We sell parts for radio-controlled cars under our own name and have them made under contract. Drivers of 1/8 and 1/10 scale cars, and builders of small robots, need a strong standard-size digital position servo. It steers large wheels over rough ground, so it sees long spells of moderate load, short stalls and knocks at the ends of travel. It gets wet and muddy. We claim "waterproof" on the box, without an IP class.

It must drop into the brackets and take the arms that customers already own. We pack one arm with it. The top needs a place for our label, and the servo should look worth a middle price: cost matters, but failures in the first season matter more.

| Item | Target or limit |
|---|---|
| Volume | 50,000 a year |
| Bracket opening | 41.5 x 20.7 mm, with a 10 mm wide lead slot at one end |
| Mounting holes | four, 4.5 mm, at 48.5 x 10 mm |
| Depth below mounting face | 32 mm at most |
| Height above it, to the tip of the output | 18 mm at most |
| Output | 25-tooth spline, 5.9 mm, 4 mm long, M3 screw |
| Linkage holes in the arm | M3, 20 and 24 mm from the axis |
| Supply and signal | 5 to 7.4 V, three-pin receiver plug at 2.54 mm |
| Stall torque | 3.92 N m at 7.4 V; 3.0 N m at 5 V |
| Speed at 7.4 V | 316°/s |
| Working load | 5.5 kg at 24 mm, for minutes at a time |
| Travel | 180° for 500 to 2500 µs |
| Free play at the output | 1° at most |
| Mass with lead, without arm | 85 g at most |

**Design reasoning**

The working load is 5.5 kg × 9.81 × 0.024 m = 1.3 N m, a third of stall. I size for heat and wear at 1.3 N m and for strength at 3.92 N m. At stall the arm's inner hole, 20 mm out, also pulls with 3.92 / 0.020 = 196 N, and the output bearings feel that pull on top of the gear load.

**Fitting the motor and 358:1 into the bracket**

The bracket leaves a case of 40.5 x 20.2 mm. I stand a 17 x 20 mm coreless motor upright at one end and put the output at the other. Laid flat, the motor would need a bevel or crown stage to turn the drive upward. Upright, every gear is a plain spur on a vertical axis.

The motor stalls at 18 mN m and 5.1 A on 7.4 V. Lead and bridge losses leave 17.1 mN m at 4.8 A. If each mesh loses a tenth, four meshes pass about 65%, so I need 3.92 / (0.0171 × 0.65) = 353:1. Three stages would mean about 7:1 each. An 11-tooth pinion of module 0.3 would then need a 78-tooth wheel 24 mm across, and the case is 17.2 mm wide inside. Four stages fit: 9:53, 11:49, 11:50 and 11:33, which make 358:1.

Five axes in a row would not fit the length, so the train folds back and forth. The first and third gears turn on one centre pin, and the second turns above the motor. The first three meshes share a 9.3 mm centre distance, and profile shift makes the different tooth counts fit it. The last mesh uses module 0.5 at 11.1 mm, because its teeth need thicker roots. The output wheel has a tip radius of 8.6 mm. With 0.3 mm of clearance and a 1.1 mm wall, that puts the output axis 10 mm from the case end.

**What stall does to teeth, pin and bearings**

The output wheel's base radius is 7.75 mm, so the last mesh presses with 3.92 / 0.00775 = 506 N. Over 4.6 mm of face, with flank radii of 1.01 and 3.03 mm, contact stress is about 2,290 MPa at the pitch point, and about 2,390 MPa where one pair of teeth first carries alone. Brass or soft steel would yield, so all gears after the motor pinion are case-hardened 16MnCr5. I take about 2,400 MPa as the static limit, which leaves no margin, so repeated stalls have to be tried before release. At 1.3 N m the stress falls with the square root of the load, to about 1,380 MPa. Such steel endures about 1,500 MPa. That margin is thin, so a season's wear isn't shown yet and needs a long run on the bench.

The centre pin is 2 mm. At stall about 300 N acts at its lower support, 2.7 mm below the third pinion's end, which bends it to roughly 1,000 MPa, so it is a hardened dowel. A 2.5 mm pin would be stiffer, but the first pinion's root is 2.88 mm across and would keep under 0.2 mm of wall. The second pinion avoids the question: it is solid, with its own pivots in brass bushes.

The output shaft runs in a 6 x 13 x 3.5 ball bearing above the wheel and a 5 x 11 x 3 below, 14.4 mm apart. The wheel lies almost midway, so they take 240 and 265 N at stall, against static ratings of about 440 and 280 N. With the arm's pull level with the spline's tip, and in each bearing's worst direction, they take about 540 and 370 N, which is over both ratings. A 15 x 5 mm upper bearing would use 5 of the 5.2 mm below the top of the boss and leave no room for the shaft seal. The overload stays open: both bearings must give way to ones rated above these loads. The height limit leaves 1.7 mm to raise the boss, and whether that is enough has to be worked out.

A 2 mm lug on the output wheel meets blocks in the top cover 10° past each end of travel. At full stall that is about 90 MPa on the plastic, too much for regular use, and a knock adds to it.

**Heat out, water out**

Holding 1.3 N m takes about 1.6 A. The winding is 7.4 / 5.1 = 1.45 Ω, so it makes 1.6² × 1.45 = 3.7 W. An all-plastic case would trap that. An all-aluminium one would roughly double the covers' mass and need every gear seat machined. I use three layers: an aluminium 6063-T6 middle around the motor, and moulded PA6-GF30 covers above and below. The middle has one section all along, so it is extruded and sawn, then milled and drilled at its ends. The motor sits in a 17.05 mm bore with no draft, which a casting would not give. Five grooves round each end are cut after black anodising and stay bright.

At 50,000 a year moulds pay for the covers and for the gear deck, also PA6-GF30. The deck carries motor, potentiometer, lower bearing and the lower gear supports, so motor, sensor and first gear go in as one unit. Moulded seats scatter, so crush ribs grip the bearings, and the wheels are cut thin to leave backlash: 0.06 mm in the first two meshes, then 0.04 and 0.025 mm. The last mesh gets least because the output feels it most.

A 0.8 mm nitrile ring in a 0.6 mm deep rebate seals each case joint. Both rings pass inside the four case screws, so the heads need no seals. Another ring seals the output shaft, and a rubber boot 15% larger than its notch seals the lead.

**Electronics and wiring**

A potentiometer hangs under the output gear, and its split blade springs into a slot in the shaft, so the reading has no play. The board, 17.2 x 16.8 mm, lies in the base beside the motor. The 300 mm lead has three cores, and its plug is rated 3 A, 5 A peak, which covers 4.8 A at stall. Motor and potentiometer wires have loops, so all eight joints are soldered with the board outside the case. A held stall draws 7.4 × 4.8 = 35.5 W and would burn the motor. The firmware must cut it after 2 s, and cut the drive when the thermistor at the motor's seat reads 70 °C.

**Assembly and the arm**

The first gear slides sideways under the deck's tower and the pin is pressed down through it. Motor and potentiometer are screwed on, and the deck drops into the middle case. The second gear, output gear and third gear follow, greased, then the top cover. The board and boot go in from below, then the bottom cover and four 2 x 30 mm screws that thread into the top cover. Those screws hold all the layers, so taking them out for service frees every layer at once.

The arm is milled 6061-T6. It is slit and clamped on the spline by two M2 screws, and held down by one M3.

**Check against the brief**

- Bracket: met, with 0.5 mm free at each end and 0.25 mm at each side. The 7 mm wide boot passes the lead slot.
- Mounting holes: met, four of 4.5 mm at 48.5 x 10 mm. Spline: met, 25 teeth, 5.9 mm across and 4 mm long, with M3. Arm holes: met, M3 at 20 and 24 mm. Plug: met, three sockets at 2.54 mm. The board over 5 to 7.4 V: to be tested.
- Depth: met, 28.2 of 32 mm. Height: met, 16.3 of 18 mm.
- Stall torque at 7.4 V: 0.0171 × 358 × 0.65 = 3.98 N m. That is a thin margin on an assumed efficiency, with the bearings overloaded in the worst arm direction. To be tested once stronger bearings are in.
- Stall torque at 5 V: missed. It falls with voltage to about 2.7 N m. A motor that gave 3.0 N m there would give about 4.4 N m at 7.4 V, which these teeth would not stand. So before release the motor must give 3.0 / (358 × 0.65) = 12.9 mN m at 5 V after losses, with the board limiting its current to hold 3.92 N m at 7.4 V. Whether one of 17 x 20 mm does so at 19,500 rpm, and at what price, has to be found out. The limit must be tried on the bench and the torque at 5 V measured there, since the 65% is assumed and 12.9 mN m leaves nothing to spare.
- Speed: 19,500 rpm / 358 is 327°/s before drag. To be tested.
- Working load: to be tested. I estimate the case sheds for good only the heat of about 1.1 N m held or 0.8 N m moving, so 1.3 N m lasts minutes.
- Travel: the stops leave ±100° for ±90°, so the mechanism meets it. The pulse response depends on firmware and is to be tested.
- Free play: tooth backlash gives 0.17 + 0.10 + 0.03 = 0.3°. With all bearing and bore play I estimate 0.75°. To be tested.
- Mass: budgeted at 70 g. My sum of the pieces comes nearer 75 g, and the lead and the board's components add about 5 g, still inside 85 g. To be weighed.
- Knocks at the ends of travel: missed as drawn, since the brief makes them regular use. The plastic blocks already see 90 MPa from stall alone, so they are a weak spot. Before release a steel insert moulded into the top cover must take the lug instead and spread its force, and be tested with knocks; its size has to be worked out, and it adds cost. The model doesn't have this insert yet, nor the stronger bearings, nor the stronger motor and current limit that the torque at 5 V needs: it still has the plastic blocks, the overloaded bearings and the 18 mN m motor.
- Label: met, in a flush recess on the top cover.
- Waterproofing: to be tested.
- Volume: the processes suit 50,000 a year. Cost: not costed.

design.py (build123d, millimetres) builds the pieces and their assembly, and ends with product, the parts list, where each made piece names the folder of its shop programs. Its other words: bodies: what moves as one, the first standing still; joins: how the copies of a body hold; joints: a tree, each at 0 in the pose drawn; flexible: thin and springy; couples: gears, screws, belts and cables; cables: drawn only; order: each copy with the way it comes from, and how far; show: about six seconds of the product at work; beside: lies by the product; in_place: wound, tied or threaded where it sits; yearly: how many are made in a year; spec: the ratings, loads, sizes and flows of such a product; drives: what moves each axis; tools: tool points with their payload. Part 1 of 2:

FILE: design.py
"""Standard-size 40 kg cm digital servo: a coreless motor, four spur stages (358:1) and a potentiometer in a three-layer sealed case.

The case's pieces share one origin, under the middle of the base. The lead leaves toward -x.
"""
import math
from collections import namedtuple

from build123d import *


# ---- Case
CASE_L, CASE_W, CORNER_R = 40.5, 20.2, 0.9
WALL = 1.5
BAY_L, BAY_W = CASE_L - 2 * WALL, CASE_W - 2 * WALL
LOWER_SEAM, UPPER_SEAM, TOP_Z = 2.2, 26.0, 37.6
DRAFT = 0.5
PLAY = 0.05  # on the diameter or width, round spigots and lips
LEAD_IN, EDGE_BREAK = 0.3, 0.1
SCREW_D, SCREW_L, SCREW_HOLE, SCREW_PILOT = 2.0, 30, 2.2, 1.6  # case screws
SCREW_INSET = 2.05  # the screws stand outside the joint rings, so their heads need no seal and bear on their whole face
SCREW_X, SCREW_Y = CASE_L / 2 - SCREW_INSET, CASE_W / 2 - SCREW_INSET
SCREW_HEAD = (3.8, 1.3)  # across, high
JOINT_OUT = 0.15  # the pocket at each end of the middle case is this much wider than the bay, a side
RING_CORD, RING_REBATE_W, RING_REBATE_H = 0.8, 1.0, 0.6  # the ring in each case joint

# ---- Gear train: 20 degree involutes; topping is the part of a module that comes off a pointed tip
# The wheels carry the backlash, which takes up the scatter of the moulded seats; it is least where the output feels it most.
Gear = namedtuple("Gear", "module teeth shift backlash topping", defaults=(0, 0))
PRESSURE_ANGLE = 20
MOTOR_PINION, WHEEL_1 = Gear(0.3, 9, 0.5, topping=0.1), Gear(0.3, 53, -0.5, 0.06)
PINION_1, WHEEL_2 = Gear(0.3, 11, 0.55, topping=0.1), Gear(0.3, 49, 0.563, 0.06, 0.1)
PINION_2, WHEEL_3 = Gear(0.3, 11, 0.7, topping=0.1), Gear(0.3, 50, -0.171, 0.04)
PINION_3, OUTPUT_WHEEL = Gear(0.5, 11, 0.55, topping=0.05), Gear(0.5, 33, -0.343, 0.025)
OUTPUT_X = -CASE_L / 2 + 10
CENTRE_X = OUTPUT_X + 11.1
MOTOR_X = CENTRE_X + WHEEL_1.module * (MOTOR_PINION.teeth + WHEEL_1.teeth) / 2
END_PLAY, TIP_GAP = 0.15, 0.2  # along each shaft; round each wheel
GEAR_GAP = END_PLAY + 0.2  # between gears that pass each other: 0.2 is left when a shaft has floated
WHEEL_1_T, WHEEL_2_T, WHEEL_3_T, OUTPUT_WHEEL_T = 0.8, 1.2, 2.8, 4.6
WHEEL_1_Z = 24.5
WHEEL_2_Z = WHEEL_1_Z + WHEEL_1_T + GEAR_GAP
OUTPUT_Z = WHEEL_2_Z + WHEEL_2_T + GEAR_GAP  # the third pinion begins here too
WHEEL_3_Z = OUTPUT_Z + OUTPUT_WHEEL_T + GEAR_GAP
SEATS_Z = WHEEL_3_Z + WHEEL_3_T + GEAR_GAP  # the mouths of the top cover's bushes and of its bearing's seat
PINIONS_TOP = SEATS_Z - END_PLAY
BELL_D, BELL_BORE, BELL_WEB = 9.8, 7.7, 2.0  # the second wheel's hub, which covers the tower
BELL_TOP = WHEEL_3_Z - GEAR_GAP
PINION_2_Z = BELL_TOP - BELL_WEB - GEAR_GAP
PINION_1_L, PINION_2_L, PINION_3_L = OUTPUT_Z - WHEEL_1_Z, PINIONS_TOP - PINION_2_Z, PINIONS_TOP - OUTPUT_Z
Stub = namedtuple("Stub", "d length lead_in bore")  # a pinion's teeth are ground down to d where its wheel sits; the wheel's bore clears their roots
STUB_1, STUB_2, STUB_3 = Stub(3.6, WHEEL_1_T, 0.2, 3.1), Stub(3.7, BELL_TOP - PINION_2_Z, LEAD_IN, 3.1), Stub(6.0, PINIONS_TOP - WHEEL_3_Z, LEAD_IN, 5.1)
FLANK_PLAY, MOUTH, MOUTH_ANGLE = 0.03, 0.3, 120  # in a wheel's toothed hole, filled with retaining compound; its countersink, over the stub
PRESS, LIGHT_PRESS = 0.03, 0.02  # interference on the diameter: under a knurl in nylon; in metal
MOTOR_PINION_L = 2.0
PIN_D, CENTRE_PIN_L, PIN_PLAY = 2.0, 15, 0.01
PINION_BORE = PIN_D + 0.03  # first and third pinion: too small to hone, so reamed before hardening, with room for what that moves
PIVOT_D, PIVOT_L = PIN_D - 0.005, 2.2  # the second pinion is cut on its own shaft, whose ends run in two bushes
BUSH_D, BUSH_BORE, BUSH_L = 5.0, PIN_D + PIN_PLAY, 2.4  # all bushes are knurled outside, and drawn plain
DECK_BUSH_D, DECK_BUSH_FLANGE, DECK_BUSH_BORE, DECK_BUSH_L = 6.0, 6.8, PIN_D - LIGHT_PRESS, 2.1  # the centre pin is pressed into it
CENTRE_PIN_Z = WHEEL_1_Z - DECK_BUSH_L

# ---- Output shaft and its bearings: bore, outside, width, across the inner ring
# The wheel lies midway between the bearings, so at stall each takes about 250 N of the tooth force; their static ratings are 440 and 280 N.
UPPER_BEARING, LOWER_BEARING, RACE_T = (6, 13, 3.5, 8.2), (5, 11, 3, 6.9), 0.6
LOWER_BEARING_Z = WHEEL_1_Z - GEAR_GAP - LOWER_BEARING[2]
JOURNAL_PLAY, SHOULDER_D, LOWER_SHOULDER_D, ROOT_R = 0.005, 6.5, 5.6, 0.5
CRUSH_RIBS, CRUSH_R, CRUSH = 24, 0.4, 0.09  # ribs in each nylon seat grip the standing ring by this much on the diameter
SPLINE_TEETH, SPLINE_D, SPLINE_ROOT, SPLINE_LAND = 25, 5.9, 5.2, 0.1  # the 25T servo spline; the land is a part of the pitch
SPLINE_Z, SPLINE_TOP, SPLINE_CHAMFER = 40.5, 44.5, 0.45
RUN_OUT_D, RUN_OUT_W = 5.1, 0.6  # the groove at the spline's foot, inside the cover
ARM_THREAD, ARM_THREAD_DEPTH, ARM_THREAD_SINK = 3, 6.5, 3.5
TAP_DRILL, TAP_DRILL_DEPTH = 2.5, 8
SHAFT_RING, GLAND_D, GLAND_H, GLAND_LEAD_IN = (6, 0.8), 7.3, 1.0, 0.15  # shaft seal
UPPER_RELIEF_D, UPPER_RELIEF_H = 9, 0.15  # in the floor of the upper bearing's seat: it clears the inner ring
SLOT_L, SLOT_W, SLOT_H = 2.8, 1.2, 2.0  # takes the potentiometer's blade
LUG_W, LUG_BLEND_R, LUG_FOOT_R, LUG_TOP = 2.0, 3.1, 0.3, SEATS_Z - GEAR_GAP  # the stop lug, cut from the solid on the wheel's face
TRAVEL, STOP_TRAVEL = 90, 100  # each way: commanded, and to the hard stops

# ---- Top cover
TAB_SPAN, TAB_W, TAB_T, TAB_Z, TAB_R = 54.5, 19.4, 2.5, 28.2, 1.2
MOUNT_X, MOUNT_Y, MOUNT_D, MOUNT_SLOT = 48.5, 10, 4.5, 3.0  # standard servo mounting pattern
RIB_L, RIB_H, RIB_T, RIB_DRAFT = 5.0, 3.2, 1.4, 8
PAD_Z, PAD_END_X, PAD_END_R = 38.9, 10.9, 6.8
BOSS_D, BOSS_Z, CAP_D, CAP_Z, SHAFT_HOLE = 16, 39.7, 11.2, 40.5, 6.3
EDGE_R = 0.4
ROOF, INSIDE_R = 1.3, 0.3
PILOT_DEPTH, BUSH_BOSS_D = TOP_Z - ROOF - UPPER_SEAM, BUSH_D + 2 * ROOF
WALL_RIB_XS, WALL_RIB_T, WALL_RIB_H = (-4.8, 4.2), 1.2, 1.1  # ribs on the side walls, which hold the deck down
LABEL_T, LABEL_INSET, LABEL_ARC_X, LABEL_ARC_R, LABEL_CORNER = 0.2, 1.3, -7.6, 9, 0.9
LABEL_PLAY = 0.15  # round the label, in its recess

# ---- Middle case
GROOVES, GROOVE_Z, GROOVE_PITCH, GROOVE_W, GROOVE_DEPTH = 5, 7.7, 2.5, 1.0, 0.4
GROOVE_END_X, GROOVE_CUTTER = 10.6, 8
SEAT_D, SEAT_WALL, SEAT_LEAD_IN = 17.05, 1.3, 0.2  # the motor's seat
CORNER_CUT, CORNER_HOLE, POCKET_R = 4.9, 2.3, 2.1  # solid corners, through which the screws pass
LEDGE_X, LEDGE_W, LEDGE_H, LEDGE_R = -14.8, 3.6, 1.5, 0.5  # ribs that carry the deck and the board

# ---- Gear deck
DECK_Z, DECK_FLOOR, DECK_RIM, DECK_LIP_TOP = 22.3, WHEEL_1_Z - GEAR_GAP, 1.6, OUTPUT_Z - GEAR_GAP
TOWER_D, TOWER_BORE = 7.2, 3.9
WHEEL_1_SLIDE = 2.5  # the first gear is set down this far off its place, and slid in under the tower's roof
SEAT_BOSS_D, SEAT_FLOOR, RELIEF_D, RELIEF_H = 14, 1.2, 8.6, 0.3  # the lower bearing's seat; the relief clears its inner ring
POT_Z, POT_BOSS_D = LOWER_BEARING_Z - SEAT_FLOOR, 3.0
MOTOR_SCREW_Z, MOTOR_SCREW_RECESS = DECK_Z + 1.6, 3.5

# ---- Bottom cover
FLOOR, LIP_T, LIP_TOP, LIP_PLAY = 1.2, 0.9, 3.3, 0.1
NOTCH, NOTCH_H, NOTCH_R = 4.7, 1.3, 2.0

# ---- Motor, potentiometer and board
MOTOR_D, MOTOR_L, MOTOR_SHAFT_D, MOTOR_NOSE = 17, 20, 1.5, (6, 0.8)
MOTOR_CAP, NOSE_PLAY = (14.5, 0.8), 0.02  # the end cap, within the motor's length; round its nose in the deck
MOTOR_SHAFT_OUT = WHEEL_1_Z + WHEEL_1_T + END_PLAY - DECK_Z
MOTOR_SCREW_D, MOTOR_SCREW_L, MOTOR_SCREW_HOLE, MOTOR_SCREW_Y, MOTOR_TAP_DEPTH = 1.6, 4, 1.8, 5.5, 3
MOTOR_SCREW_HEAD = (3.2, 1.3)  # ISO 7045
MOTOR_TAB, MOTOR_TAB_Y = (1.6, 0.3, 0.9), 4.5
POT_BODY, POT_PILOT, POT_SHAFT_D, POT_BLADE_L = (11, 9.4, 4.5), (5, 0.8), 2, 2.0
POT_BLADE_GRIP, POT_BLADE_SLIT = 0.06, (0.3, 3.5)  # the split blade springs in the slot, so the reading has no backlash
POT_EAR_Y, POT_EAR_W, POT_EAR_T = 7.0, 3.0, 0.5
POT_LEG, POT_LEG_X, POT_LEG_PITCH = (0.3, 0.8, 2.5), 4.5, 2.5
POT_SCREW_D, POT_SCREW_L, POT_SCREW_PILOT, POT_SCREW_HEAD = 1.4, 4, 1.15, (2.5, 0.8)
BOARD_X0, BOARD_X1, BOARD_W, BOARD_T, BOARD_R, BOARD_CUT, BOARD_Z = -16.2, 1.0, 16.8, 0.8, 0.8, 2.5, 3.4
BOARD_TOP = BOARD_Z + BOARD_T
LEAD_PAD_X, LEAD_PAD_PITCH = -14.3, 2.1
MOTOR_PAD_X, MOTOR_PAD_HOLE = -0.35, 0.9
POT_PAD_X, POT_PAD_Y, POT_PAD_PITCH, POT_PAD_HOLE = -10.4, -4.8, 1.7, 0.6

# ---- Boot, lead and plug
CORE_D, MOTOR_WIRE_D, POT_WIRE_D = 1.3, 1.0, 0.7
MOTOR_WIRE_Y = MOTOR_TAB_Y + (MOTOR_TAB[1] + MOTOR_WIRE_D) / 2
BOOT_Z, BOOT_L = 4.4, 5.1
BOOT_FLANGE, BOOT_ROOT, BOOT_TIP, BOOT_FLANGE_T = (7, 4.4), (6.2, 3.7), (5.3, 2.8), 1.1
BOOT_NOTCH, BOOT_INNER_T = (5.4, 2 * (BOOT_Z - LOWER_SEAM - RING_REBATE_H)), 0.9
BOOT_SQUEEZE = 1.15  # the neck is this much larger than the notch, and shorter than the wall
BOOT_BORE, BOOT_SLIT = 1.15, 0.4  # grips and seals each core and the webs between them
PLUG_L, PLUG_PITCH, PLUG_CHAMFER = 14, 2.54, 0.6  # JR servo plug
PLUG_NOSE, PLUG_GRIP, PLUG_GRIP_L = (2.5, 7.6), (2.7, 8.1), 4.7
CONTACT, CONTACT_L, PLUG_PIN, PLUG_FRONT = 1.6, 10, 0.9, 0.8
WINDOW_X, WINDOW_L, LATCH_L, LATCH_SLIT = 9.3, 1.9, 3.2, 0.25
PLUG_AT = Location((-41.6, 2.6, 7.0)) * Rotation(0, -6, 0) * Rotation(-12, 0, 0)
HANK_X, HANK_Y, HANK_Z, STRANDS = -67.5, -5.2, 4.2, 6  # the middle of the tied lead
TIE_W, TIE_T, TIE_TAIL = 2.0, 0.5, 5.5

# ---- Arm
HUB_D, HUB_H, ARM_W, ARM_T, ARM_HOLES, ARM_PAD_D = 14.5, 6, 6.4, 3.8, (20, 24), 5.4
ARM_BLEND_R, ARM_WAIST_R, ARM_SOCKET_H, ARM_SINK, ARM_SCREW_HOLE = 4, 3.2, 3.6, (7.6, 1.2), 3.2
CHIP_GROOVE_D, CHIP_GROOVE_W = 6.6, 0.8  # at the floor of the splined socket: the broach's chips break off in it
SLIT_W, SLIT_END_X, SLIT_END_D = 0.8, 9, 3
CLAMP_X, CLAMP_Z, CLAMP_SEAT_Y, CLAMP_RECESS_H, CLAMP_RECESS_X, CLAMP_RECESS_R = 4.8, 2.2, 2.6, 4.4, 2.6, 1.6
CLAMP_D, CLAMP_L, CLAMP_HOLE, CLAMP_HEAD = 2, 6, 2.2, (3.5, 1.3, 1.3)  # button heads lie within the hub: across, high, key
ARM_SCREW_L, ARM_SCREW_HEAD = 6, (5.5, 3, 2.5)  # ISO 4762
ARM_AT, ARM_SCREW_AT = Location((8, 26, 0)), Location((24, 36, ARM_SCREW_HEAD[1]), (180, 0, 0))

UP = (Align.CENTER, Align.CENTER, Align.MIN)
DOWN = (Align.CENTER, Align.CENTER, Align.MAX)


def level(z):
    return Plane.XY.offset(z)


def across(x):
    return Plane.YZ.offset(x)


def polar(radius, degrees):
    return radius * math.cos(math.radians(degrees)), radius * math.sin(math.radians(degrees))


def funnel(d, lead_in=LEAD_IN, angle=90):
    """The lead-in of a bore of d: its mouth lies at z = 0, and it narrows toward +z."""
    with BuildPart() as cone:
        Cone(d / 2 + lead_in, d / 2, lead_in / math.tan(math.radians(angle / 2)), align=UP)
    return cone.part


def from_above(x, z):
    return Location((x, 0, z), (180, 0, 0))


def tip_d(gear):
    return gear.module * (gear.teeth + 2 + 2 * gear.shift - 2 * gear.topping)


def root_d(gear):
    return gear.module * (gear.teeth - 2.5 + 2 * gear.shift)


def flank(gear, outside):
    """Points up one flank, from root to tip, as (radius, degrees from the middle of the tooth)."""
    pressure = math.radians(PRESSURE_ANGLE)
    base, root = gear.module * gear.teeth / 2 * math.cos(pressure), root_d(gear) / 2
    half = (math.pi / 2 + 2 * gear.shift * math.tan(pressure) - gear.backlash / gear.module) / gear.teeth + math.tan(pressure) - pressure
    first, last = (math.sqrt(max((r / base) ** 2 - 1, 0)) for r in (root, outside / 2))
    rolls = [first + (last - first) * math.sqrt(k / 4) for k in range(5)]
    involute = [(base * math.hypot(1, t), math.degrees(half - t + math.atan(t))) for t in rolls]
    return [(root, involute[0][1])] * (root < base) + involute


def toothed(gear, outside=None):
    """The outline of an involute gear with one tooth on +x; outside cuts the teeth down to that diameter."""
    side, pitch = flank(gear, outside or tip_d(gear)), 360 / gear.teeth
    (root, foot), (tip, land) = side[0], side[-1]
    with BuildSketch() as outline:
        with BuildLine(mode=Mode.PRIVATE) as tooth:
            for hand in (-1, 1):
                points = [polar(r, hand * a) for r, a in side]
                Spline(points[-5:])
                if len(points) > 5:
                    Line(points[:2])
            CenterArc((0, 0), tip, -land, 2 * land)
            CenterArc((0, 0), root, foot, pitch - 2 * foot)
        make_face([edge.rotate(Axis.Z, k * pitch) for k in range(gear.teeth) for edge in tooth.edges()])
    return outline.sketch


def spline_points(play=0):
    """The corners of the serration, with one tooth on +x; play widens it for the arm's socket."""
    tooth = ((SPLINE_D, -SPLINE_LAND), (SPLINE_D, SPLINE_LAND), (SPLINE_ROOT, 0.5 - SPLINE_LAND), (SPLINE_ROOT, 0.5 + SPLINE_LAND))
    return [polar((d + play) / 2, (k + part) * 360 / SPLINE_TEETH) for k in range(SPLINE_TEETH) for d, part in tooth]


def meshed(gear, turned, mate, toward):
    """How far mate is turned to mesh with gear; toward is the direction in which mate lies."""
    return toward + 180 + (180 + gear.teeth * (toward - turned)) / mate.teeth


GEAR_3_TURN = meshed(OUTPUT_WHEEL, 0, PINION_3, 0)
GEAR_2_TURN = meshed(WHEEL_3, GEAR_3_TURN, PINION_2, 0)
GEAR_1_TURN = meshed(WHEEL_2, GEAR_2_TURN, PINION_1, 180)
ROTOR_TURN = meshed(WHEEL_1, GEAR_1_TURN, MOTOR_PINION, 0)
WINDOW_FACE_X = CENTRE_X + tip_d(WHEEL_1) / 2 + TIP_GAP  # the tower is open on this side for the first wheel


def screw_places():
    return GridLocations(2 * SCREW_X, 2 * SCREW_Y, 2, 2)


def pad_outline(inset=0):
    """The raised pad of the top cover: the boss and a smaller round end, joined by tangents."""
    big, small = BOSS_D / 2 - inset, PAD_END_R - inset
    lean = math.degrees(math.acos((big - small) / (PAD_END_X - OUTPUT_X)))
    (x0, y0), (x1, y1) = polar(big, lean), polar(small, lean)
    with BuildSketch() as outline:
        with BuildLine():
            boss = ThreePointArc((OUTPUT_X + x0, y0), (OUTPUT_X - big, 0), (OUTPUT_X + x0, -y0))
            end = ThreePointArc((PAD_END_X + x1, y1), (PAD_END_X + small, 0), (PAD_END_X + x1, -y1))
            Line(boss @ 0, end @ 0)
            Line(boss @ 1, end @ 1)
        make_face()
    return outline.sketch


def bay_outline(out=0):
    """The inside of the case between its solid corners, widened by out."""
    with BuildSketch() as bay:
        Rectangle(BAY_L + 2 * out, BAY_W + 2 * out)
        chamfer(bay.vertices(), CORNER_CUT + out * (2 - math.sqrt(2)))
        fillet(bay.vertices(), POCKET_R + out)
    return bay.sketch


def crush_ribs(bearing):
    with BuildSketch() as ribs, PolarLocations((bearing[1] - CRUSH) / 2 + CRUSH_R, CRUSH_RIBS):
        Circle(CRUSH_R)
    return ribs.sketch


def stop_shoulders():
    """Two blocks on the side walls, between the upper bearing and the third wheel. The lug meets each on 5.8 mm2: 90 MPa at stall."""
    with BuildSketch() as shoulders:
        for hand, side in ((1, Align.MAX), (-1, Align.MIN)):
            with Locations(Location((OUTPUT_X, 0), hand * (180 - STOP_TRAVEL))), Locations((0, -hand * LUG_W / 2)):
                Rectangle(CASE_W, CASE_W / 2, align=(Align.MIN, side))
        with Locations((WALL_RIB_XS[0] + WALL_RIB_T / 2, 0)):
            Rectangle(CASE_L, CASE_W, align=(Align.MAX, Align.CENTER), mode=Mode.INTERSECT)
        with Locations((OUTPUT_X, 0)):
            Circle(UPPER_BEARING[1] / 2 + 2 * PLAY, mode=Mode.SUBTRACT)
        with Locations((CENTRE_X, 0)):
            Circle(tip_d(WHEEL_3) / 2 + TIP_GAP + EDGE_BREAK, mode=Mode.SUBTRACT)
    return shoulders.sketch


def gear_room():
    """The hollow of the top cover, less its bearing boss, bush bosses, wall ribs and stop shoulders."""
    ceiling, sweep_r = TOP_Z - ROOF, tip_d(OUTPUT_WHEEL) / 2 + TIP_GAP + EDGE_BREAK
    with BuildPart() as room:
        with BuildSketch(level(UPPER_SEAM)):
            add(bay_outline())
        extrude(amount=ceiling - UPPER_SEAM, taper=DRAFT)
        fillet(room.faces().sort_by(Axis.Z)[-1].edges(), INSIDE_R)
        with BuildSketch(level(ceiling)):
            add(pad_outline(ROOF))
        extrude(amount=PAD_Z - TOP_Z)
        fillet(room.edges().group_by(Axis.Z)[-1], INSIDE_R)
        with BuildSketch(level(SEATS_Z)):
            with Locations((OUTPUT_X, 0)):
                Circle(sweep_r + LEAD_IN)
            with Locations(((CENTRE_X + MOTOR_X) / 2, 0)), GridLocations(MOTOR_X - CENTRE_X, 0, 2, 1):
                Circle(BUSH_BOSS_D / 2)
        extrude(amount=PAD_Z - SEATS_Z, mode=Mode.SUBTRACT)
        with BuildSketch(level(UPPER_SEAM)), Locations((OUTPUT_X, 0)):
            Circle(sweep_r)
        extrude(amount=SEATS_Z - UPPER_SEAM, taper=DRAFT)
        with BuildSketch(level(UPPER_SEAM)), Locations([(x, y) for x in WALL_RIB_XS for y in (-BAY_W / 2, BAY_W / 2)]):
            Rectangle(WALL_RIB_T, 2 * WALL_RIB_H)
        extrude(amount=ceiling - UPPER_SEAM, taper=-DRAFT, mode=Mode.SUBTRACT)
        with BuildSketch(level(WHEEL_3_Z - PLAY)):
            add(stop_shoulders())
        extrude(amount=PAD_Z - WHEEL_3_Z, dir=(0, 0, 1), mode=Mode.SUBTRACT)
    return room.part


def tab_rib():
    """A gusset with a round ridge, whose sides spread toward the tab."""
    slope, depth = math.degrees(math.atan(RIB_H / RIB_L)), RIB_L
    ridge = Plane((CASE_L / 2, 0, TAB_Z + TAB_T + RIB_H), x_dir=(0, 1, 0), z_dir=(1, 0, 0)).rotated((0, slope, 0))
    with BuildPart() as rib:
        with BuildSketch(ridge) as section:
            Trapezoid(RIB_T + 2 * depth * math.tan(math.radians(RIB_DRAFT)), depth, 90 - RIB_DRAFT, align=(Align.CENTER, Align.MAX))
            fillet(section.vertices().group_by(Axis.Y)[-1], RIB_T / 3)
        extrude(amount=2 * RIB_L, both=True)
        split(bisect_by=level(TAB_Z + TAB_T - RIB_T / 2))
        split(bisect_by=across(CASE_L / 2 - RIB_T / 2))
    return rib.part


def tabs():
    with BuildPart() as plate:
        with BuildSketch(level(TAB_Z)):
            RectangleRounded(TAB_SPAN, TAB_W, TAB_R)
            with GridLocations(MOUNT_X, MOUNT_Y, 2, 2):
                Circle(MOUNT_D / 2, mode=Mode.SUBTRACT)
            with GridLocations(TAB_SPAN, MOUNT_Y, 2, 2):
                Rectangle(TAB_SPAN - MOUNT_X, MOUNT_SLOT, mode=Mode.SUBTRACT)
        extrude(amount=TAB_T)
        fillet(plate.edges().group_by(Axis.Z)[-1], EDGE_R / 2)
    return plate.part


def make_top_cover():
    with BuildPart() as cover:
        with BuildSketch(level(TAB_Z)) as wall:
            RectangleRounded(CASE_L, CASE_W, CORNER_R)
        extrude(amount=TOP_Z - TAB_Z, taper=DRAFT)
        fillet(cover.edges().group_by(Axis.Z)[-1], EDGE_R)
        extrude(wall.sketch, amount=UPPER_SEAM - TAB_Z)
        with BuildSketch(level(TOP_Z)):
            add(pad_outline())
        extrude(amount=PAD_Z - TOP_Z)
        fillet([e for e in cover.faces().filter_by(Plane.XY).sort_by(Axis.Z)[-2].inner_wires()[0].edges()], EDGE_R)
        fillet(cover.edges().group_by(Axis.Z)[-1], EDGE_R / 2)
        for d, foot, top in ((BOSS_D, PAD_Z - EDGE_R, BOSS_Z), (CAP_D, BOSS_Z, CAP_Z)):
            with Locations((OUTPUT_X, 0, foot)):
                Cylinder(d / 2, top - foot, align=UP)
            fillet(cover.edges().group_by(Axis.Z)[-1], EDGE_R / 2)
        with BuildSketch(level(PAD_Z)):
            offset(label_outline(), LABEL_PLAY)
        extrude(amount=LABEL_T, dir=(0, 0, -1), mode=Mode.SUBTRACT)
        add(tabs())
        with PolarLocations(0, 2):
            add(tab_rib())
        add(gear_room(), mode=Mode.SUBTRACT)
        with BuildSketch(level(UPPER_SEAM)), screw_places():
            Circle(SCREW_PILOT / 2 + PLAY)
        extrude(amount=PILOT_DEPTH, taper=DRAFT, mode=Mode.SUBTRACT)
        with Locations((0, 0, UPPER_SEAM)), screw_places():
            add(funnel(SCREW_PILOT), mode=Mode.SUBTRACT)
        gland = SEATS_Z + UPPER_BEARING[2]
        for x, d, foot, top, lead_in in ((OUTPUT_X, UPPER_BEARING[1] + PLAY, SEATS_Z, gland, 0), (OUTPUT_X, UPPER_RELIEF_D, gland, gland + UPPER_RELIEF_H, 0),
                                         (OUTPUT_X, GLAND_D, gland + UPPER_RELIEF_H, gland + GLAND_H, GLAND_LEAD_IN), (OUTPUT_X, SHAFT_HOLE, gland, CAP_Z, 0),
                                         (CENTRE_X, BUSH_D - PRESS, SEATS_Z, SEATS_Z + BUSH_L, LEAD_IN), (MOTOR_X, BUSH_D - PRESS, SEATS_Z, SEATS_Z + BUSH_L, LEAD_IN)):
            with Locations((x, 0, foot)):
                Cylinder(d / 2, top - foot, align=UP, mode=Mode.SUBTRACT)
                if lead_in:
                    add(funnel(d, lead_in), mode=Mode.SUBTRACT)
        with BuildPart(mode=Mode.SUBTRACT), Locations((OUTPUT_X, 0, SEATS_Z)):  # the bearing's lead-in passes between the stop shoulders
            add(funnel(UPPER_BEARING[1] + PLAY))
            extrude(stop_shoulders(), amount=CAP_Z, dir=(0, 0, 1), mode=Mode.SUBTRACT)
        with BuildSketch(level(gland)), Locations((OUTPUT_X, 0)):
            add(crush_ribs(UPPER_BEARING))
        extrude(amount=2 * LEAD_IN - UPPER_BEARING[2])
    return cover.part


def label_outline():
    with BuildSketch() as outline:
        add(pad_outline(LABEL_INSET))
        with Locations((LABEL_ARC_X, 0)):
            Circle(LABEL_ARC_R, mode=Mode.SUBTRACT)
            Rectangle(CASE_L, CASE_W, align=(Align.MAX, Align.CENTER), mode=Mode.SUBTRACT)
        fillet(outline.vertices().sort_by(Axis.X)[:2], LABEL_CORNER)
    return outline.sketch


def make_label():
    with BuildPart() as label:
        extrude(label_outline(), amount=LABEL_T, dir=(0, 0, 1))
    return label.part


def case_section(seat_d=SEAT_D):
    """The extrusion: a bay for the board and the motor's seat, between solid corners."""
    with BuildSketch() as bay:
        Rectangle(BAY_L, BAY_W)
        chamfer(bay.vertices(), CORNER_CUT)
        with Locations((MOTOR_X, 0)):
            Circle(SEAT_D / 2 + SEAT_WALL, mode=Mode.SUBTRACT)
            Rectangle(CASE_L, CASE_W, align=(Align.MIN, Align.CENTER), mode=Mode.SUBTRACT)
        with Locations((LEDGE_X, BAY_W / 2), (LEDGE_X, -BAY_W / 2)):
            Rectangle(LEDGE_W, 2 * LEDGE_H, mode=Mode.SUBTRACT)
        fillet(bay.vertices(), LEDGE_R)
    with BuildSketch() as section:
        RectangleRounded(CASE_L, CASE_W, CORNER_R)
        add(bay.sketch, mode=Mode.SUBTRACT)
        with Locations((MOTOR_X, 0)):
            Circle(seat_d / 2, mode=Mode.SUBTRACT)
    return section.sketch


GROOVE_RUN_OUT = math.sqrt(GROOVE_DEPTH * (GROOVE_CUTTER - GROOVE_DEPTH))


def groove_outline():
    """One groove round each end of the case; it runs out on the sides with the radius of the cutter."""
    with BuildSketch() as outline:
        Rectangle(CASE_L + WALL, CASE_W + WALL)
        RectangleRounded(CASE_L - 2 * GROOVE_DEPTH, CASE_W - 2 * GROOVE_DEPTH, CORNER_R, mode=Mode.SUBTRACT)
        Rectangle(2 * (GROOVE_END_X + GROOVE_RUN_OUT), 2 * CASE_W, mode=Mode.SUBTRACT)
        with GridLocations(2 * (GROOVE_END_X + GROOVE_RUN_OUT), CASE_W - 2 * GROOVE_DEPTH + GROOVE_CUTTER, 2, 2):
            Circle(GROOVE_CUTTER / 2)
    return outline.sketch


def make_middle_case():
    with BuildPart() as case:
        with BuildSketch(level(LOWER_SEAM)):
            add(case_section())
        extrude(amount=UPPER_SEAM - LOWER_SEAM)
        for low, high in ((LOWER_SEAM, BOARD_TOP), (DECK_Z, UPPER_SEAM)):  # pockets for the board and the deck
            with BuildSketch(level(low)):
                add(bay_outline(JOINT_OUT))
            extrude(amount=high - low, mode=Mode.SUBTRACT)
        with BuildSketch(level(LOWER_SEAM), level(UPPER_SEAM - RING_REBATE_H)):  # each ring passes inside the screws
            add(bay_outline(JOINT_OUT + RING_REBATE_W))
        extrude(amount=RING_REBATE_H, mode=Mode.SUBTRACT)
        with Locations(from_above(MOTOR_X, DECK_Z)):
            add(funnel(SEAT_D, SEAT_LEAD_IN), mode=Mode.SUBTRACT)
        with screw_places():
            Hole(CORNER_HOLE / 2)
        with Locations((-CASE_L / 2, 0, LOWER_SEAM)):
            Box(4 * WALL, BOOT_NOTCH[0], BOOT_Z + BOOT_NOTCH[1] / 2 - LOWER_SEAM, align=UP, mode=Mode.SUBTRACT)
        with BuildSketch(across(-CASE_L / 2)), Locations((0, LOWER_SEAM)):  # the notch's lead-in, behind the boot's flange
            Trapezoid(BOOT_NOTCH[0] + 2 * EDGE_R, EDGE_R, 45, align=(Align.CENTER, Align.MIN))
        extrude(amount=WALL, mode=Mode.SUBTRACT)
        with BuildSketch(*(level(GROOVE_Z + k * GROOVE_PITCH) for k in range(GROOVES))):
            add(groove_outline())
        extrude(amount=GROOVE_W, mode=Mode.SUBTRACT)
    return case.part


def make_bottom_cover():
    with BuildPart() as cover:
        with BuildSketch():
            RectangleRounded(CASE_L, CASE_W, CORNER_R)
        extrude(amount=LOWER_SEAM)
        fillet(cover.edges().group_by(Axis.Z)[0], EDGE_R)
        with BuildSketch(), GridLocations(CASE_L, CASE_W, 2, 2):
            RectangleRounded(2 * NOTCH, 2 * NOTCH, NOTCH_R)
        extrude(amount=NOTCH_H, mode=Mode.SUBTRACT)
        with BuildSketch(level(LOWER_SEAM)):  # the lip locates it, carries the joint ring and traps the board
            add(bay_outline(JOINT_OUT - LIP_PLAY))
        extrude(amount=LIP_TOP - LOWER_SEAM)
        chamfer(cover.edges().group_by(Axis.Z)[-1], LEAD_IN)
        with BuildSketch(level(FLOOR)):
            add(bay_outline(JOINT_OUT - LIP_PLAY - LIP_T))
            with GridLocations(CASE_L, CASE_W, 2, 2):
                RectangleRounded(2 * (NOTCH + LIP_T), 2 * (NOTCH + LIP_T), NOTCH_R + LIP_T, mode=Mode.SUBTRACT)
        extrude(amount=LIP_TOP, mode=Mode.SUBTRACT)
        fillet(cover.edges().filter_by_position(Axis.Z, FLOOR - PLAY, FLOOR + PLAY), INSIDE_R)
        with Locations((MOTOR_X, 0, LOWER_SEAM + RING_REBATE_H + EDGE_BREAK)):  # the lip is lower under the motor and the boot
            Box(MOTOR_D + 2 * LEAD_IN, CASE_W, LIP_TOP, align=UP, mode=Mode.SUBTRACT)
        with Locations((-BAY_L / 2, 0, LOWER_SEAM + RING_REBATE_H - EDGE_BREAK)):
            Box(4 * WALL, BOOT_FLANGE[0] + 2 * LEAD_IN, LIP_TOP, align=UP, mode=Mode.SUBTRACT)
        with screw_places():
            Hole(SCREW_HOLE / 2)
    return cover.part


def tower_window():
    """The opening under the tower's roof, through which the first wheel reaches the motor's pinion."""
    with BuildPart() as window:
        with Locations((MOTOR_X, 0, DECK_Z)):
            Cylinder(TOWER_D / 2 + PLAY, WHEEL_2_Z - DECK_Z, align=UP)
        split(bisect_by=across(WINDOW_FACE_X), keep=Keep.BOTTOM)
        with Locations((MOTOR_X, 0, DECK_Z)):
            Cylinder(TOWER_BORE / 2, WHEEL_2_Z - DECK_Z, align=UP)
    return window.part


def make_gear_deck():
    """Carries motor, potentiometer, gears and lower bearing. Its side is the inner wall of the upper ring's groove."""
    ribs_x, ribs_apart = sum(WALL_RIB_XS) / 2, WALL_RIB_XS[1] - WALL_RIB_XS[0]
    with BuildPart() as deck:
        with BuildSketch(level(DECK_Z)):
            add(bay_outline(JOINT_OUT - PLAY))
        extrude(amount=UPPER_SEAM - DECK_Z)
        chamfer(deck.edges().group_by(Axis.Z)[0], LEAD_IN)
        with BuildSketch(level(UPPER_SEAM)):  # the lip that locates the top cover
            add(bay_outline(-PLAY / 2))
        extrude(amount=DECK_LIP_TOP - UPPER_SEAM)
        chamfer(deck.edges().group_by(Axis.Z)[-1], LEAD_IN)
        for z, length in ((UPPER_SEAM, ribs_apart + 2 * WALL_RIB_T), (DECK_FLOOR, ribs_apart - WALL_RIB_T)):  # seats for the cover's ribs; between them the first wheel passes, and the ring runs straight
            with Locations((ribs_x, 0, z)):
                Box(length, CASE_W, DECK_LIP_TOP, align=UP, mode=Mode.SUBTRACT)
        with BuildSketch(level(DECK_FLOOR)):  # the grease tray
            add(bay_outline(-DECK_RIM))
            with Locations((CENTRE_X - WHEEL_1_SLIDE / 2, 0)):
                SlotCenterToCenter(WHEEL_1_SLIDE, tip_d(WHEEL_1) + 2 * TIP_GAP)
        extrude(amount=DECK_LIP_TOP - DECK_FLOOR, mode=Mode.SUBTRACT)
        with Locations((MOTOR_X, 0, WHEEL_2_Z - GEAR_GAP)):
            Cylinder(tip_d(WHEEL_2) / 2 + TIP_GAP, DECK_LIP_TOP, align=UP, mode=Mode.SUBTRACT)
        with BuildSketch(level(POT_Z)), Locations((OUTPUT_X, 0)):  # the lower bearing's seat, and bosses for the potentiometer's screws
            Circle(SEAT_BOSS_D / 2)
            SlotCenterToCenter(2 * POT_EAR_Y, POT_BOSS_D, rotation=90)
        extrude(amount=DECK_Z + LEAD_IN - POT_Z)
        with BuildSketch(level(DECK_FLOOR)), Locations((MOTOR_X, 0)):
            Circle(TOWER_D / 2)
        extrude(amount=PINION_2_Z - DECK_FLOOR, taper=2 * DRAFT)
        add(tower_window(), mode=Mode.SUBTRACT)
        for x, d, top, depth in ((OUTPUT_X, LOWER_BEARING[1] + PLAY, DECK_FLOOR, LOWER_BEARING[2]), (CENTRE_X, DECK_BUSH_D - PRESS, DECK_FLOOR, DECK_FLOOR - DECK_Z), (MOTOR_X, BUSH_D - PRESS, PINION_2_Z, BUSH_L)):
            with Locations(from_above(x, top)):
                Cylinder(d / 2, depth, align=UP, mode=Mode.SUBTRACT)
                add(funnel(d, TIP_GAP), mode=Mode.SUBTRACT)
        with BuildSketch(level(LOWER_BEARING_Z)), Locations((OUTPUT_X, 0)):
            add(crush_ribs(LOWER_BEARING))
        extrude(amount=LOWER_BEARING[2] - LEAD_IN)
        with Locations((OUTPUT_X, 0, LOWER_BEARING_Z)):
            Cylinder(RELIEF_D / 2, RELIEF_H, align=DOWN, mode=Mode.SUBTRACT)
        for x, z, d, depth in ((MOTOR_X, DECK_Z, MOTOR_NOSE[0] + NOSE_PLAY, MOTOR_NOSE[1] + TIP_GAP), (OUTPUT_X, POT_Z, POT_PILOT[0] + PLAY, SEAT_FLOOR)):
            with Locations((x, 0, z)):
                Cylinder(d / 2, depth, align=UP, mode=Mode.SUBTRACT)
                add(funnel(d), mode=Mode.SUBTRACT)
        with BuildSketch(level(POT_Z)), Locations((OUTPUT_X, 0)), GridLocations(0, 2 * POT_EAR_Y, 1, 2):
            Circle(POT_SCREW_PILOT / 2)
        extrude(amount=POT_SCREW_L + TIP_GAP, taper=DRAFT, mode=Mode.SUBTRACT)
        with Locations((MOTOR_X, 0, MOTOR_SCREW_Z)), GridLocations(0, 2 * MOTOR_SCREW_Y, 1, 2):
            Cylinder(MOTOR_SCREW_HOLE / 2, MOTOR_SCREW_Z - DECK_Z, align=DOWN, mode=Mode.SUBTRACT)
            Cylinder(MOTOR_SCREW_RECESS / 2, WHEEL_2_Z - MOTOR_SCREW_Z, align=UP, mode=Mode.SUBTRACT)
    return deck.part


def lead_hole():
    with BuildSketch() as hole:
        Rectangle(2 * CORE_D, BOOT_SLIT)
        with GridLocations(CORE_D, 0, 3, 1):
            Circle(BOOT_BORE / 2)
    return hole.sketch


def make_cable_boot():
    """Its origin lies on the end face of the case."""
    neck_w, neck_h, neck_l = BOOT_NOTCH[0] * BOOT_SQUEEZE, BOOT_NOTCH[1] * BOOT_SQUEEZE, WALL / BOOT_SQUEEZE
    with BuildPart() as boot:
        for x, size in ((-BOOT_L, BOOT_TIP), (-BOOT_FLANGE_T, BOOT_ROOT)):
            with BuildSketch(across(x)):
                RectangleRounded(*size, EDGE_R)
        loft()
        with BuildSketch(across(-BOOT_FLANGE_T)):
            RectangleRounded(*BOOT_FLANGE, EDGE_R)
        extrude(amount=BOOT_FLANGE_T)
        with BuildSketch(across(0)):
            Rectangle(neck_w, neck_h)
        extrude(amount=neck_l)
        with BuildSketch(across(neck_l)), Locations((0, -neck_h / 2)):  # the flange inside the wall
            RectangleRounded(BOOT_FLANGE[0], (neck_h + BOOT_FLANGE[1]) / 2, EDGE_R, align=(Align.CENTER, Align.MIN))
        extrude(amount=WALL + BOOT_INNER_T - neck_l)
        with BuildSketch(across(-BOOT_L)):
            add(lead_hole())
        extrude(amount=BOOT_L + WALL + BOOT_INNER_T, mode=Mode.SUBTRACT)
    return boot.part


def output_wheel():
    """The wheel with the shaft's shoulder and the stop lug, which points to -x and ends in the stubs of two teeth."""
    with BuildPart() as blank:
        Cylinder(tip_d(OUTPUT_WHEEL) + WALL, OUTPUT_WHEEL_T, align=UP)
        with BuildSketch() as lug:
            Circle(SHOULDER_D / 2)
            Rectangle(tip_d(OUTPUT_WHEEL), LUG_W, align=(Align.MAX, Align.CENTER))
            fillet(lug.vertices().filter_by_position(Axis.X, -SHOULDER_D / 2, 0), LUG_BLEND_R)
        extrude(amount=LUG_TOP - OUTPUT_Z)
        fillet(blank.faces().filter_by(Plane.XY).sort_by(Axis.Z)[1].inner_wires()[0].edges(), LUG_FOOT_R)
        extrude(toothed(OUTPUT_WHEEL), amount=LUG_TOP - OUTPUT_Z, dir=(0, 0, 1), mode=Mode.INTERSECT)
    return blank.part


def make_output_gear():
    """Wheel, stop lug, both journals and spline in one; its origin is the middle of the wheel's underside."""
    top, spline_foot, foot = SPLINE_TOP - OUTPUT_Z, SPLINE_Z - OUTPUT_Z, LOWER_BEARING_Z - OUTPUT_Z
    with BuildPart() as spline:
        with BuildSketch():
            Polygon(*spline_points(), align=None)
        extrude(amount=top - spline_foot)
        with Locations((0, 0, top - spline_foot)):
            Cone(SPLINE_D / 2 - SPLINE_CHAMFER + top, SPLINE_D / 2 - SPLINE_CHAMFER, top, align=DOWN, mode=Mode.INTERSECT)
    with BuildPart() as gear:
        add(output_wheel())
        Cylinder(LOWER_SHOULDER_D / 2, OUTPUT_Z - DECK_FLOOR, align=DOWN)
        fillet(gear.faces().filter_by(Plane.XY).sort_by(Axis.Z)[1].inner_wires()[0].edges(), ROOT_R)
        Cylinder((LOWER_BEARING[0] - JOURNAL_PLAY) / 2, -foot, align=DOWN)
        chamfer(gear.edges().group_by(Axis.Z)[0], LEAD_IN)
        Cylinder(SHOULDER_D / 2, PINIONS_TOP - OUTPUT_Z, align=UP)
        Cylinder((UPPER_BEARING[0] - JOURNAL_PLAY) / 2, spline_foot - RUN_OUT_W, align=UP)
        chamfer(gear.edges().group_by(Axis.Z)[-1], TIP_GAP)
        Cylinder(RUN_OUT_D / 2, spline_foot, align=UP)
        with Locations((0, 0, spline_foot)):
            add(spline.part)
        with BuildSketch(level(foot)):
            SlotOverall(SLOT_L, SLOT_W)
        extrude(amount=SLOT_H, mode=Mode.SUBTRACT)
        chamfer(gear.faces().sort_by(Axis.Z)[0].inner_wires()[0].edges(), LEAD_IN)
        with Locations((0, 0, top)):
            CounterSinkHole(ARM_THREAD / 2, ARM_THREAD_SINK / 2, ARM_THREAD_DEPTH, 90)
            Cylinder(TAP_DRILL / 2, TAP_DRILL_DEPTH, align=DOWN, mode=Mode.SUBTRACT)
    return gear.part


def pinion_teeth(gear, length, stub, stub_on_top):
    """At one end the teeth are ground down and chamfered, to key the pinion into its wheel."""
    with BuildPart() as blank:
        Cylinder(stub.d / 2, stub.length, align=UP)
        chamfer(blank.edges().group_by(Axis.Z)[0], stub.lead_in)
        with Locations((0, 0, stub.length)):
            Cylinder(tip_d(gear), length - stub.length, align=UP)
    with BuildPart() as teeth:
        extrude(toothed(gear), amount=length, dir=(0, 0, 1))
        with Locations(from_above(0, length) if stub_on_top else Location()):
            add(blank.part, mode=Mode.INTERSECT)
    return teeth.part

def bored_pinion(gear, length, bore, stub, stub_on_top):
    """A pinion that runs on the centre pin, which enters at the end away from the stub."""
    with BuildPart() as pinion:
        add(pinion_teeth(gear, length, stub, stub_on_top))
        Hole(bore / 2)
        with Locations(Location() if stub_on_top else from_above(0, length)):
            add(funnel(bore, stub.lead_in), mode=Mode.SUBTRACT)
    return pinion.part


def toothed_hole(mate, stub, length, mouth_on_top):
    """The hole for a pinion's stub: tight on the tips, free on the flanks and countersunk at its mouth."""
    with BuildPart() as hole:
        extrude(toothed(mate._replace(backlash=-FLANK_PLAY), stub.d - LIGHT_PRESS), amount=length, dir=(0, 0, 1))
        Cylinder(stub.bore / 2, length, align=UP)
        with Locations(from_above(0, length) if mouth_on_top else Location()):
            add(funnel(stub.bore - MOUTH, (stub.d - stub.bore) / 2 + MOUTH, MOUTH_ANGLE))
    return hole.part


def wheel(gear, thickness, mate, stub, mouth_on_top):
    with BuildPart() as part:
        extrude(toothed(gear), amount=thickness, dir=(0, 0, 1))
        add(toothed_hole(mate, stub, thickness, mouth_on_top), mode=Mode.SUBTRACT)
    return part.part


def make_first_pinion():
    return bored_pinion(PINION_1, PINION_1_L, PINION_BORE, STUB_1, False)


def make_second_pinion():
    """Solid, with a pivot at each end."""
    with BuildPart() as pinion:
        with Locations((0, 0, -PIVOT_L)):
            Cylinder(PIVOT_D / 2, PINION_2_L + 2 * PIVOT_L, align=UP)
        chamfer(pinion.edges().filter_by(GeomType.CIRCLE), LEAD_IN)
        add(pinion_teeth(PINION_2, PINION_2_L, STUB_2, False))
    return pinion.part


def make_third_pinion():
    return bored_pinion(PINION_3, PINION_3_L, PINION_BORE, STUB_3, True)


def make_first_wheel():
    return wheel(WHEEL_1, WHEEL_1_T, PINION_1, STUB_1, True)


def make_third_wheel():
    return wheel(WHEEL_3, WHEEL_3_T, PINION_3, STUB_3, False)


def make_second_wheel():
    """The bell-shaped wheel."""
    height = BELL_TOP - WHEEL_2_Z
    with BuildPart() as bell:
        Cylinder(BELL_D / 2, height, align=UP)
        chamfer(bell.edges().group_by(Axis.Z)[-1], LEAD_IN)
        extrude(toothed(WHEEL_2), amount=WHEEL_2_T, dir=(0, 0, 1))
        Cylinder(BELL_BORE / 2, height - BELL_WEB, align=UP, mode=Mode.SUBTRACT)
        add(toothed_hole(PINION_2, STUB_2, height, True), mode=Mode.SUBTRACT)
    return bell.part


def make_motor_pinion():
    with BuildPart() as part:
        extrude(toothed(MOTOR_PINION), amount=MOTOR_PINION_L, dir=(0, 0, 1))
        Hole(MOTOR_SHAFT_D / 2)
        add(funnel(MOTOR_SHAFT_D, TIP_GAP), mode=Mode.SUBTRACT)
    return part.part


def make_pin_bush():
    """Its mouth lies at z = 0."""
    with BuildPart() as bush:
        Cylinder(BUSH_D / 2, BUSH_L, align=UP)
        chamfer(bush.edges().group_by(Axis.Z)[-1], LEAD_IN)
        Hole(BUSH_BORE / 2)
        add(funnel(BUSH_BORE), mode=Mode.SUBTRACT)
    return bush.part


def make_deck_bush():
    """Its flange, at z = 0, is the first gear's thrust face."""
    with BuildPart() as bush:
        Cylinder(DECK_BUSH_D / 2, DECK_BUSH_L, align=UP)
        chamfer(bush.edges().group_by(Axis.Z)[-1], TIP_GAP)
        Cylinder(DECK_BUSH_FLANGE / 2, GEAR_GAP, align=UP)
        Hole(DECK_BUSH_BORE / 2)
        add(funnel(DECK_BUSH_BORE, TIP_GAP), mode=Mode.SUBTRACT)
    return bush.part


def pot_pad_ys():
    return [POT_PAD_Y + k * POT_PAD_PITCH for k in (-1, 0, 1)]


def board_outline():
    with BuildSketch() as outline:
        with Locations(((BOARD_X0 + BOARD_X1) / 2, 0)):
            Rectangle(BOARD_X1 - BOARD_X0, BOARD_W)
        chamfer(outline.vertices().group_by(Axis.X)[0], BOARD_CUT)
        fillet(outline.vertices(), BOARD_R)
    return outline.sketch


def make_control_board():
    with BuildPart() as board:
        with BuildSketch():
            add(board_outline())
            with Locations([(POT_PAD_X, y) for y in pot_pad_ys()]):
                Circle(POT_PAD_HOLE / 2, mode=Mode.SUBTRACT)
            with Locations((MOTOR_PAD_X, 0)), GridLocations(0, 2 * MOTOR_WIRE_Y, 1, 2):
                Circle(MOTOR_PAD_HOLE / 2, mode=Mode.SUBTRACT)
        extrude(amount=BOARD_T)
    return board.part


def make_arm():
    """The 25T clamping arm; it points along +x from the spline's axis."""
    with BuildPart() as arm:
        with BuildSketch(level(HUB_H - ARM_T)) as outline:
            Circle(HUB_D / 2)
            with Locations((ARM_HOLES[1] / 2, 0)):
                SlotCenterToCenter(ARM_HOLES[1], ARM_W)
            fillet(outline.vertices().filter_by_position(Axis.X, 0, HUB_D / 2, (False, False)), ARM_BLEND_R)
        extrude(amount=ARM_T)
        Cylinder(HUB_D / 2, HUB_H, align=UP)
        with BuildSketch() as pad:  # a boss under each hole, blended into a waist
            with Locations([(x, 0) for x in ARM_HOLES]):
                Circle(ARM_PAD_D / 2)
            fillet(pad.vertices().filter_by(lambda v: abs(v.Y) > PLAY), ARM_WAIST_R)
        extrude(amount=HUB_H - ARM_T)
        with BuildSketch():
            Polygon(*spline_points(PLAY), align=None)
        extrude(amount=ARM_SOCKET_H, mode=Mode.SUBTRACT)
        add(funnel(SPLINE_ROOT, (SPLINE_D - SPLINE_ROOT) / 2 + TIP_GAP), mode=Mode.SUBTRACT)
        with Locations((0, 0, ARM_SOCKET_H)):
            Cylinder(CHIP_GROOVE_D / 2, CHIP_GROOVE_W, align=DOWN, mode=Mode.SUBTRACT)
        with Locations((0, 0, HUB_H)):
            CounterBoreHole(ARM_SCREW_HOLE / 2, ARM_SINK[0] / 2, ARM_SINK[1])
        with Locations([(x, 0) for x in ARM_HOLES]):
            Hole(ARM_THREAD / 2)
        with Locations((SLIT_END_X, 0)):
            Hole(SLIT_END_D / 2)
            Box(2 * HUB_D, SLIT_W, HUB_H, align=(Align.MAX, Align.CENTER, Align.MIN), mode=Mode.SUBTRACT)
        for turn in (0, 180):  # the two clamp screws come in from opposite sides
            with BuildSketch(Plane.XZ.rotated((0, 0, turn)).offset(CLAMP_SEAT_Y)), Locations((CLAMP_X, 0)):
                RectangleRounded(2 * (CLAMP_X - CLAMP_RECESS_X), 2 * CLAMP_RECESS_H, CLAMP_RECESS_R)
            extrude(amount=HUB_D, mode=Mode.SUBTRACT)
            with Locations(Rotation(0, 0, turn)), Locations(Location((CLAMP_X, 0, CLAMP_Z), (90, 0, 0))):
                Cylinder(CLAMP_HOLE / 2, HUB_D, align=UP, mode=Mode.SUBTRACT)
                Cylinder(CLAMP_D / 2, HUB_D, align=DOWN, mode=Mode.SUBTRACT)
    return arm.part


# ---- Bought parts

def make_motor_can():
    """Its origin is the middle of the front face."""
    with BuildPart() as can:
        Cylinder(MOTOR_D / 2, MOTOR_L - MOTOR_CAP[1], align=DOWN)
        fillet(can.edges().filter_by(GeomType.CIRCLE), EDGE_R)
        Cylinder(MOTOR_CAP[0] / 2, MOTOR_L, align=DOWN)
        Cylinder(MOTOR_NOSE[0] / 2, MOTOR_NOSE[1], align=UP)
        with Locations((0, 0, -MOTOR_L)):
            Cylinder(MOTOR_NOSE[0] / 2, MOTOR_NOSE[1], align=DOWN)
            with GridLocations(0, 2 * MOTOR_TAB_Y, 1, 2):
                Box(*MOTOR_TAB, align=DOWN)
        with GridLocations(0, 2 * MOTOR_SCREW_Y, 1, 2):
            Cylinder(MOTOR_SCREW_D / 2, MOTOR_TAP_DEPTH, align=DOWN, mode=Mode.SUBTRACT)
        with Locations((0, 0, MOTOR_NOSE[1])):
            Cylinder((MOTOR_SHAFT_D + PLAY) / 2, MOTOR_L, align=DOWN, mode=Mode.SUBTRACT)
    return can.part


def make_motor_shaft():
    with BuildPart() as shaft:
        with Locations((0, 0, MOTOR_SHAFT_OUT)):
            Cylinder(MOTOR_SHAFT_D / 2, MOTOR_SHAFT_OUT + MOTOR_L - MOTOR_NOSE[1], align=DOWN)
        chamfer(shaft.edges().group_by(Axis.Z)[-1], EDGE_BREAK)
        with Locations((0, 0, MOTOR_SHAFT_OUT - MOTOR_PINION_L)):  # the knurl stands 0.01 a side over the shaft, and is drawn as a plain land
            Cylinder((MOTOR_SHAFT_D + LIGHT_PRESS) / 2, MOTOR_PINION_L - TIP_GAP, align=UP)
    return shaft.part


def make_potentiometer_body():
    """Its origin is the middle of the face that bears on the deck."""
    with BuildPart() as pot:
        with BuildSketch():
            RectangleRounded(POT_BODY[0], POT_BODY[1], 1)
        extrude(amount=-POT_BODY[2])
        with BuildSketch():
            SlotCenterToCenter(2 * POT_EAR_Y, POT_EAR_W, rotation=90)
            with GridLocations(0, 2 * POT_EAR_Y, 1, 2):
                Circle(POT_SCREW_D / 2 + EDGE_BREAK, mode=Mode.SUBTRACT)
        extrude(amount=-POT_EAR_T)
        Cylinder(POT_PILOT[0] / 2, POT_PILOT[1], align=UP)
        with Locations((POT_LEG_X, 0, -POT_BODY[2])), GridLocations(0, POT_LEG_PITCH, 1, 3):
            Box(*POT_LEG, align=DOWN)
        with Locations((0, 0, POT_PILOT[1])):
            Cylinder((POT_SHAFT_D + PLAY) / 2, POT_BODY[2], align=DOWN, mode=Mode.SUBTRACT)
    return pot.part


def make_potentiometer_shaft():
    shoulder = SEAT_FLOOR - TIP_GAP
    with BuildPart() as shaft:
        with Locations((0, 0, shoulder)):
            Box(POT_SHAFT_D, SLOT_W + POT_BLADE_GRIP, POT_BLADE_L, align=UP)
            Cylinder(POT_SHAFT_D / 2, POT_BLADE_L, align=UP, mode=Mode.INTERSECT)
            chamfer(shaft.edges().group_by(Axis.Z)[-1], TIP_GAP)
            Cylinder(POT_SHAFT_D / 2, shoulder + POT_BODY[2] - POT_PILOT[1], align=DOWN)
        with Locations((0, 0, shoulder + POT_BLADE_L)):
            Box(POT_SHAFT_D, *POT_BLADE_SLIT, align=DOWN, mode=Mode.SUBTRACT)
    return shaft.part


def race(bore, outside, width):
    with BuildPart() as ring:
        Cylinder(outside / 2, width, align=UP)
        Hole(bore / 2)
        chamfer(ring.edges().filter_by(GeomType.CIRCLE), EDGE_BREAK)
    return ring.part


def inner_race(bearing):
    return race(bearing[0], bearing[3], bearing[2])


def outer_race(bearing):
    """The outer ring, with the cage and the balls drawn as one step inside it"""
    with BuildPart() as ring:
        add(race(bearing[1] - 2 * RACE_T, bearing[1], bearing[2]))
        with BuildSketch(level(TIP_GAP)):
            Circle(bearing[1] / 2 - RACE_T)
            Circle(bearing[3] / 2 + PLAY, mode=Mode.SUBTRACT)
        extrude(amount=bearing[2] - 2 * TIP_GAP)
    return ring.part


def make_upper_bearing_inner():
    return inner_race(UPPER_BEARING)


def make_upper_bearing_outer():
    return outer_race(UPPER_BEARING)


def make_lower_bearing_inner():
    return inner_race(LOWER_BEARING)


def make_lower_bearing_outer():
    return outer_race(LOWER_BEARING)


def make_centre_pin():
    with BuildPart() as pin:
        Cylinder(PIN_D / 2, CENTRE_PIN_L, align=UP)
        chamfer(pin.edges().filter_by(GeomType.CIRCLE), PIN_D / 10)
    return pin.part


def pan_screw(d, length, head):
    with BuildPart() as screw:
        Cylinder(head[0] / 2, head[1], align=UP)
        fillet(screw.edges().group_by(Axis.Z)[-1], head[1] / 2)
        with BuildSketch(level(head[1])), PolarLocations(0, 2, angular_range=180):
            Rectangle(head[0] / 2, d / 4)
        extrude(amount=-0.6 * head[1], mode=Mode.SUBTRACT)
        Cylinder(d / 2, length, align=DOWN)
        chamfer(screw.edges().group_by(Axis.Z)[0], d / 8)
    return screw.part


def socket_screw(d, length, head, head_r):
    with BuildPart() as screw:
        Cylinder(head[0] / 2, head[1], align=UP)
        fillet(screw.edges().group_by(Axis.Z)[-1], head_r)
        with BuildSketch(level(head[1])):
            RegularPolygon(head[2] / 2, 6, major_radius=False)
        extrude(amount=-0.55 * head[1], mode=Mode.SUBTRACT)
        Cylinder(d / 2, length, align=DOWN)
        chamfer(screw.edges().group_by(Axis.Z)[0], d / 8)
    return screw.part


def make_case_screw():
    return pan_screw(SCREW_D, SCREW_L, SCREW_HEAD)


def make_motor_screw():
    return pan_screw(MOTOR_SCREW_D, MOTOR_SCREW_L, MOTOR_SCREW_HEAD)


def make_potentiometer_screw():
    return pan_screw(POT_SCREW_D, POT_SCREW_L, POT_SCREW_HEAD)


def make_clamp_screw():
    return socket_screw(CLAMP_D, CLAMP_L, CLAMP_HEAD, 0.7 * CLAMP_HEAD[1])


def make_arm_screw():
    return socket_screw(ARM_THREAD, ARM_SCREW_L, ARM_SCREW_HEAD, LEAD_IN)


def make_shaft_seal():
    bore, cord = SHAFT_RING
    with BuildPart() as ring:
        Torus((bore + cord) / 2, cord / 2)
    return ring.part


def make_case_seal():
    """A round O-ring, stretched 4% round the deck or the bottom cover's lip, as it lies in the rebate of the middle case."""
    with BuildPart() as ring:
        with BuildSketch(mode=Mode.PRIVATE) as course:
            add(bay_outline(JOINT_OUT + RING_CORD / 2 - PLAY))
        path = course.wire()
        with BuildSketch(Plane(path @ 0, z_dir=path % 0)):
            Circle(RING_CORD / 2)
        sweep(path=path)
    return ring.part


def make_plug_housing():
    """The lead enters at the origin; the windows face -y, and two chamfered edges key it."""
    face = -PLUG_NOSE[0] / 2
    with BuildPart() as plug:
        with BuildSketch(across(0)) as nose:
            Rectangle(*PLUG_NOSE)
            chamfer(nose.vertices().group_by(Axis.X)[0], PLUG_CHAMFER)
        extrude(amount=PLUG_L)
        chamfer(plug.edges().group_by(Axis.X)[-1], TIP_GAP)
        with BuildSketch(across(0)), Locations((face, 0)):
            Rectangle(*PLUG_GRIP, align=(Align.MIN, Align.CENTER))
        extrude(amount=PLUG_GRIP_L)
        for size, depth in ((CONTACT, PLUG_L - PLUG_FRONT), (PLUG_PIN, PLUG_L)):
            with BuildSketch(across(0)), GridLocations(0, PLUG_PITCH, 1, 3):
                Rectangle(size, size)
            extrude(amount=depth, mode=Mode.SUBTRACT)
        with BuildSketch(across(PLUG_L)), GridLocations(0, PLUG_PITCH, 1, 3):
            Rectangle(CONTACT, CONTACT)
        extrude(amount=-EDGE_R, taper=45, mode=Mode.SUBTRACT)
        with BuildSketch(Plane.XZ), Locations((WINDOW_X, 0)), GridLocations(0, PLUG_PITCH, 1, 3):
            Rectangle(WINDOW_L, CONTACT)
            with Locations((-(WINDOW_L + LATCH_L) / 2, 0)), GridLocations(0, CONTACT - LATCH_SLIT, 1, 2):
                Rectangle(LATCH_L, LATCH_SLIT)
        extrude(amount=-face, mode=Mode.SUBTRACT)
    return plug.part


def make_plug_contact():
    """A box socket for a 0.64 square pin, with a solid block behind it and a lug in the housing's window."""
    with BuildPart() as contact:
        with Locations((PLUG_L - PLUG_FRONT, 0, 0)):
            Box(CONTACT_L, CONTACT, CONTACT, align=(Align.MAX, Align.CENTER, Align.CENTER))
            Box(CONTACT_L / 2, PLUG_PIN, PLUG_PIN, align=(Align.MAX, Align.CENTER, Align.CENTER), mode=Mode.SUBTRACT)
        with Locations((WINDOW_X, -CONTACT / 2, 0)):
            Box(WINDOW_L - EDGE_R, 2 * LEAD_IN, CONTACT - EDGE_R)
    return contact.part
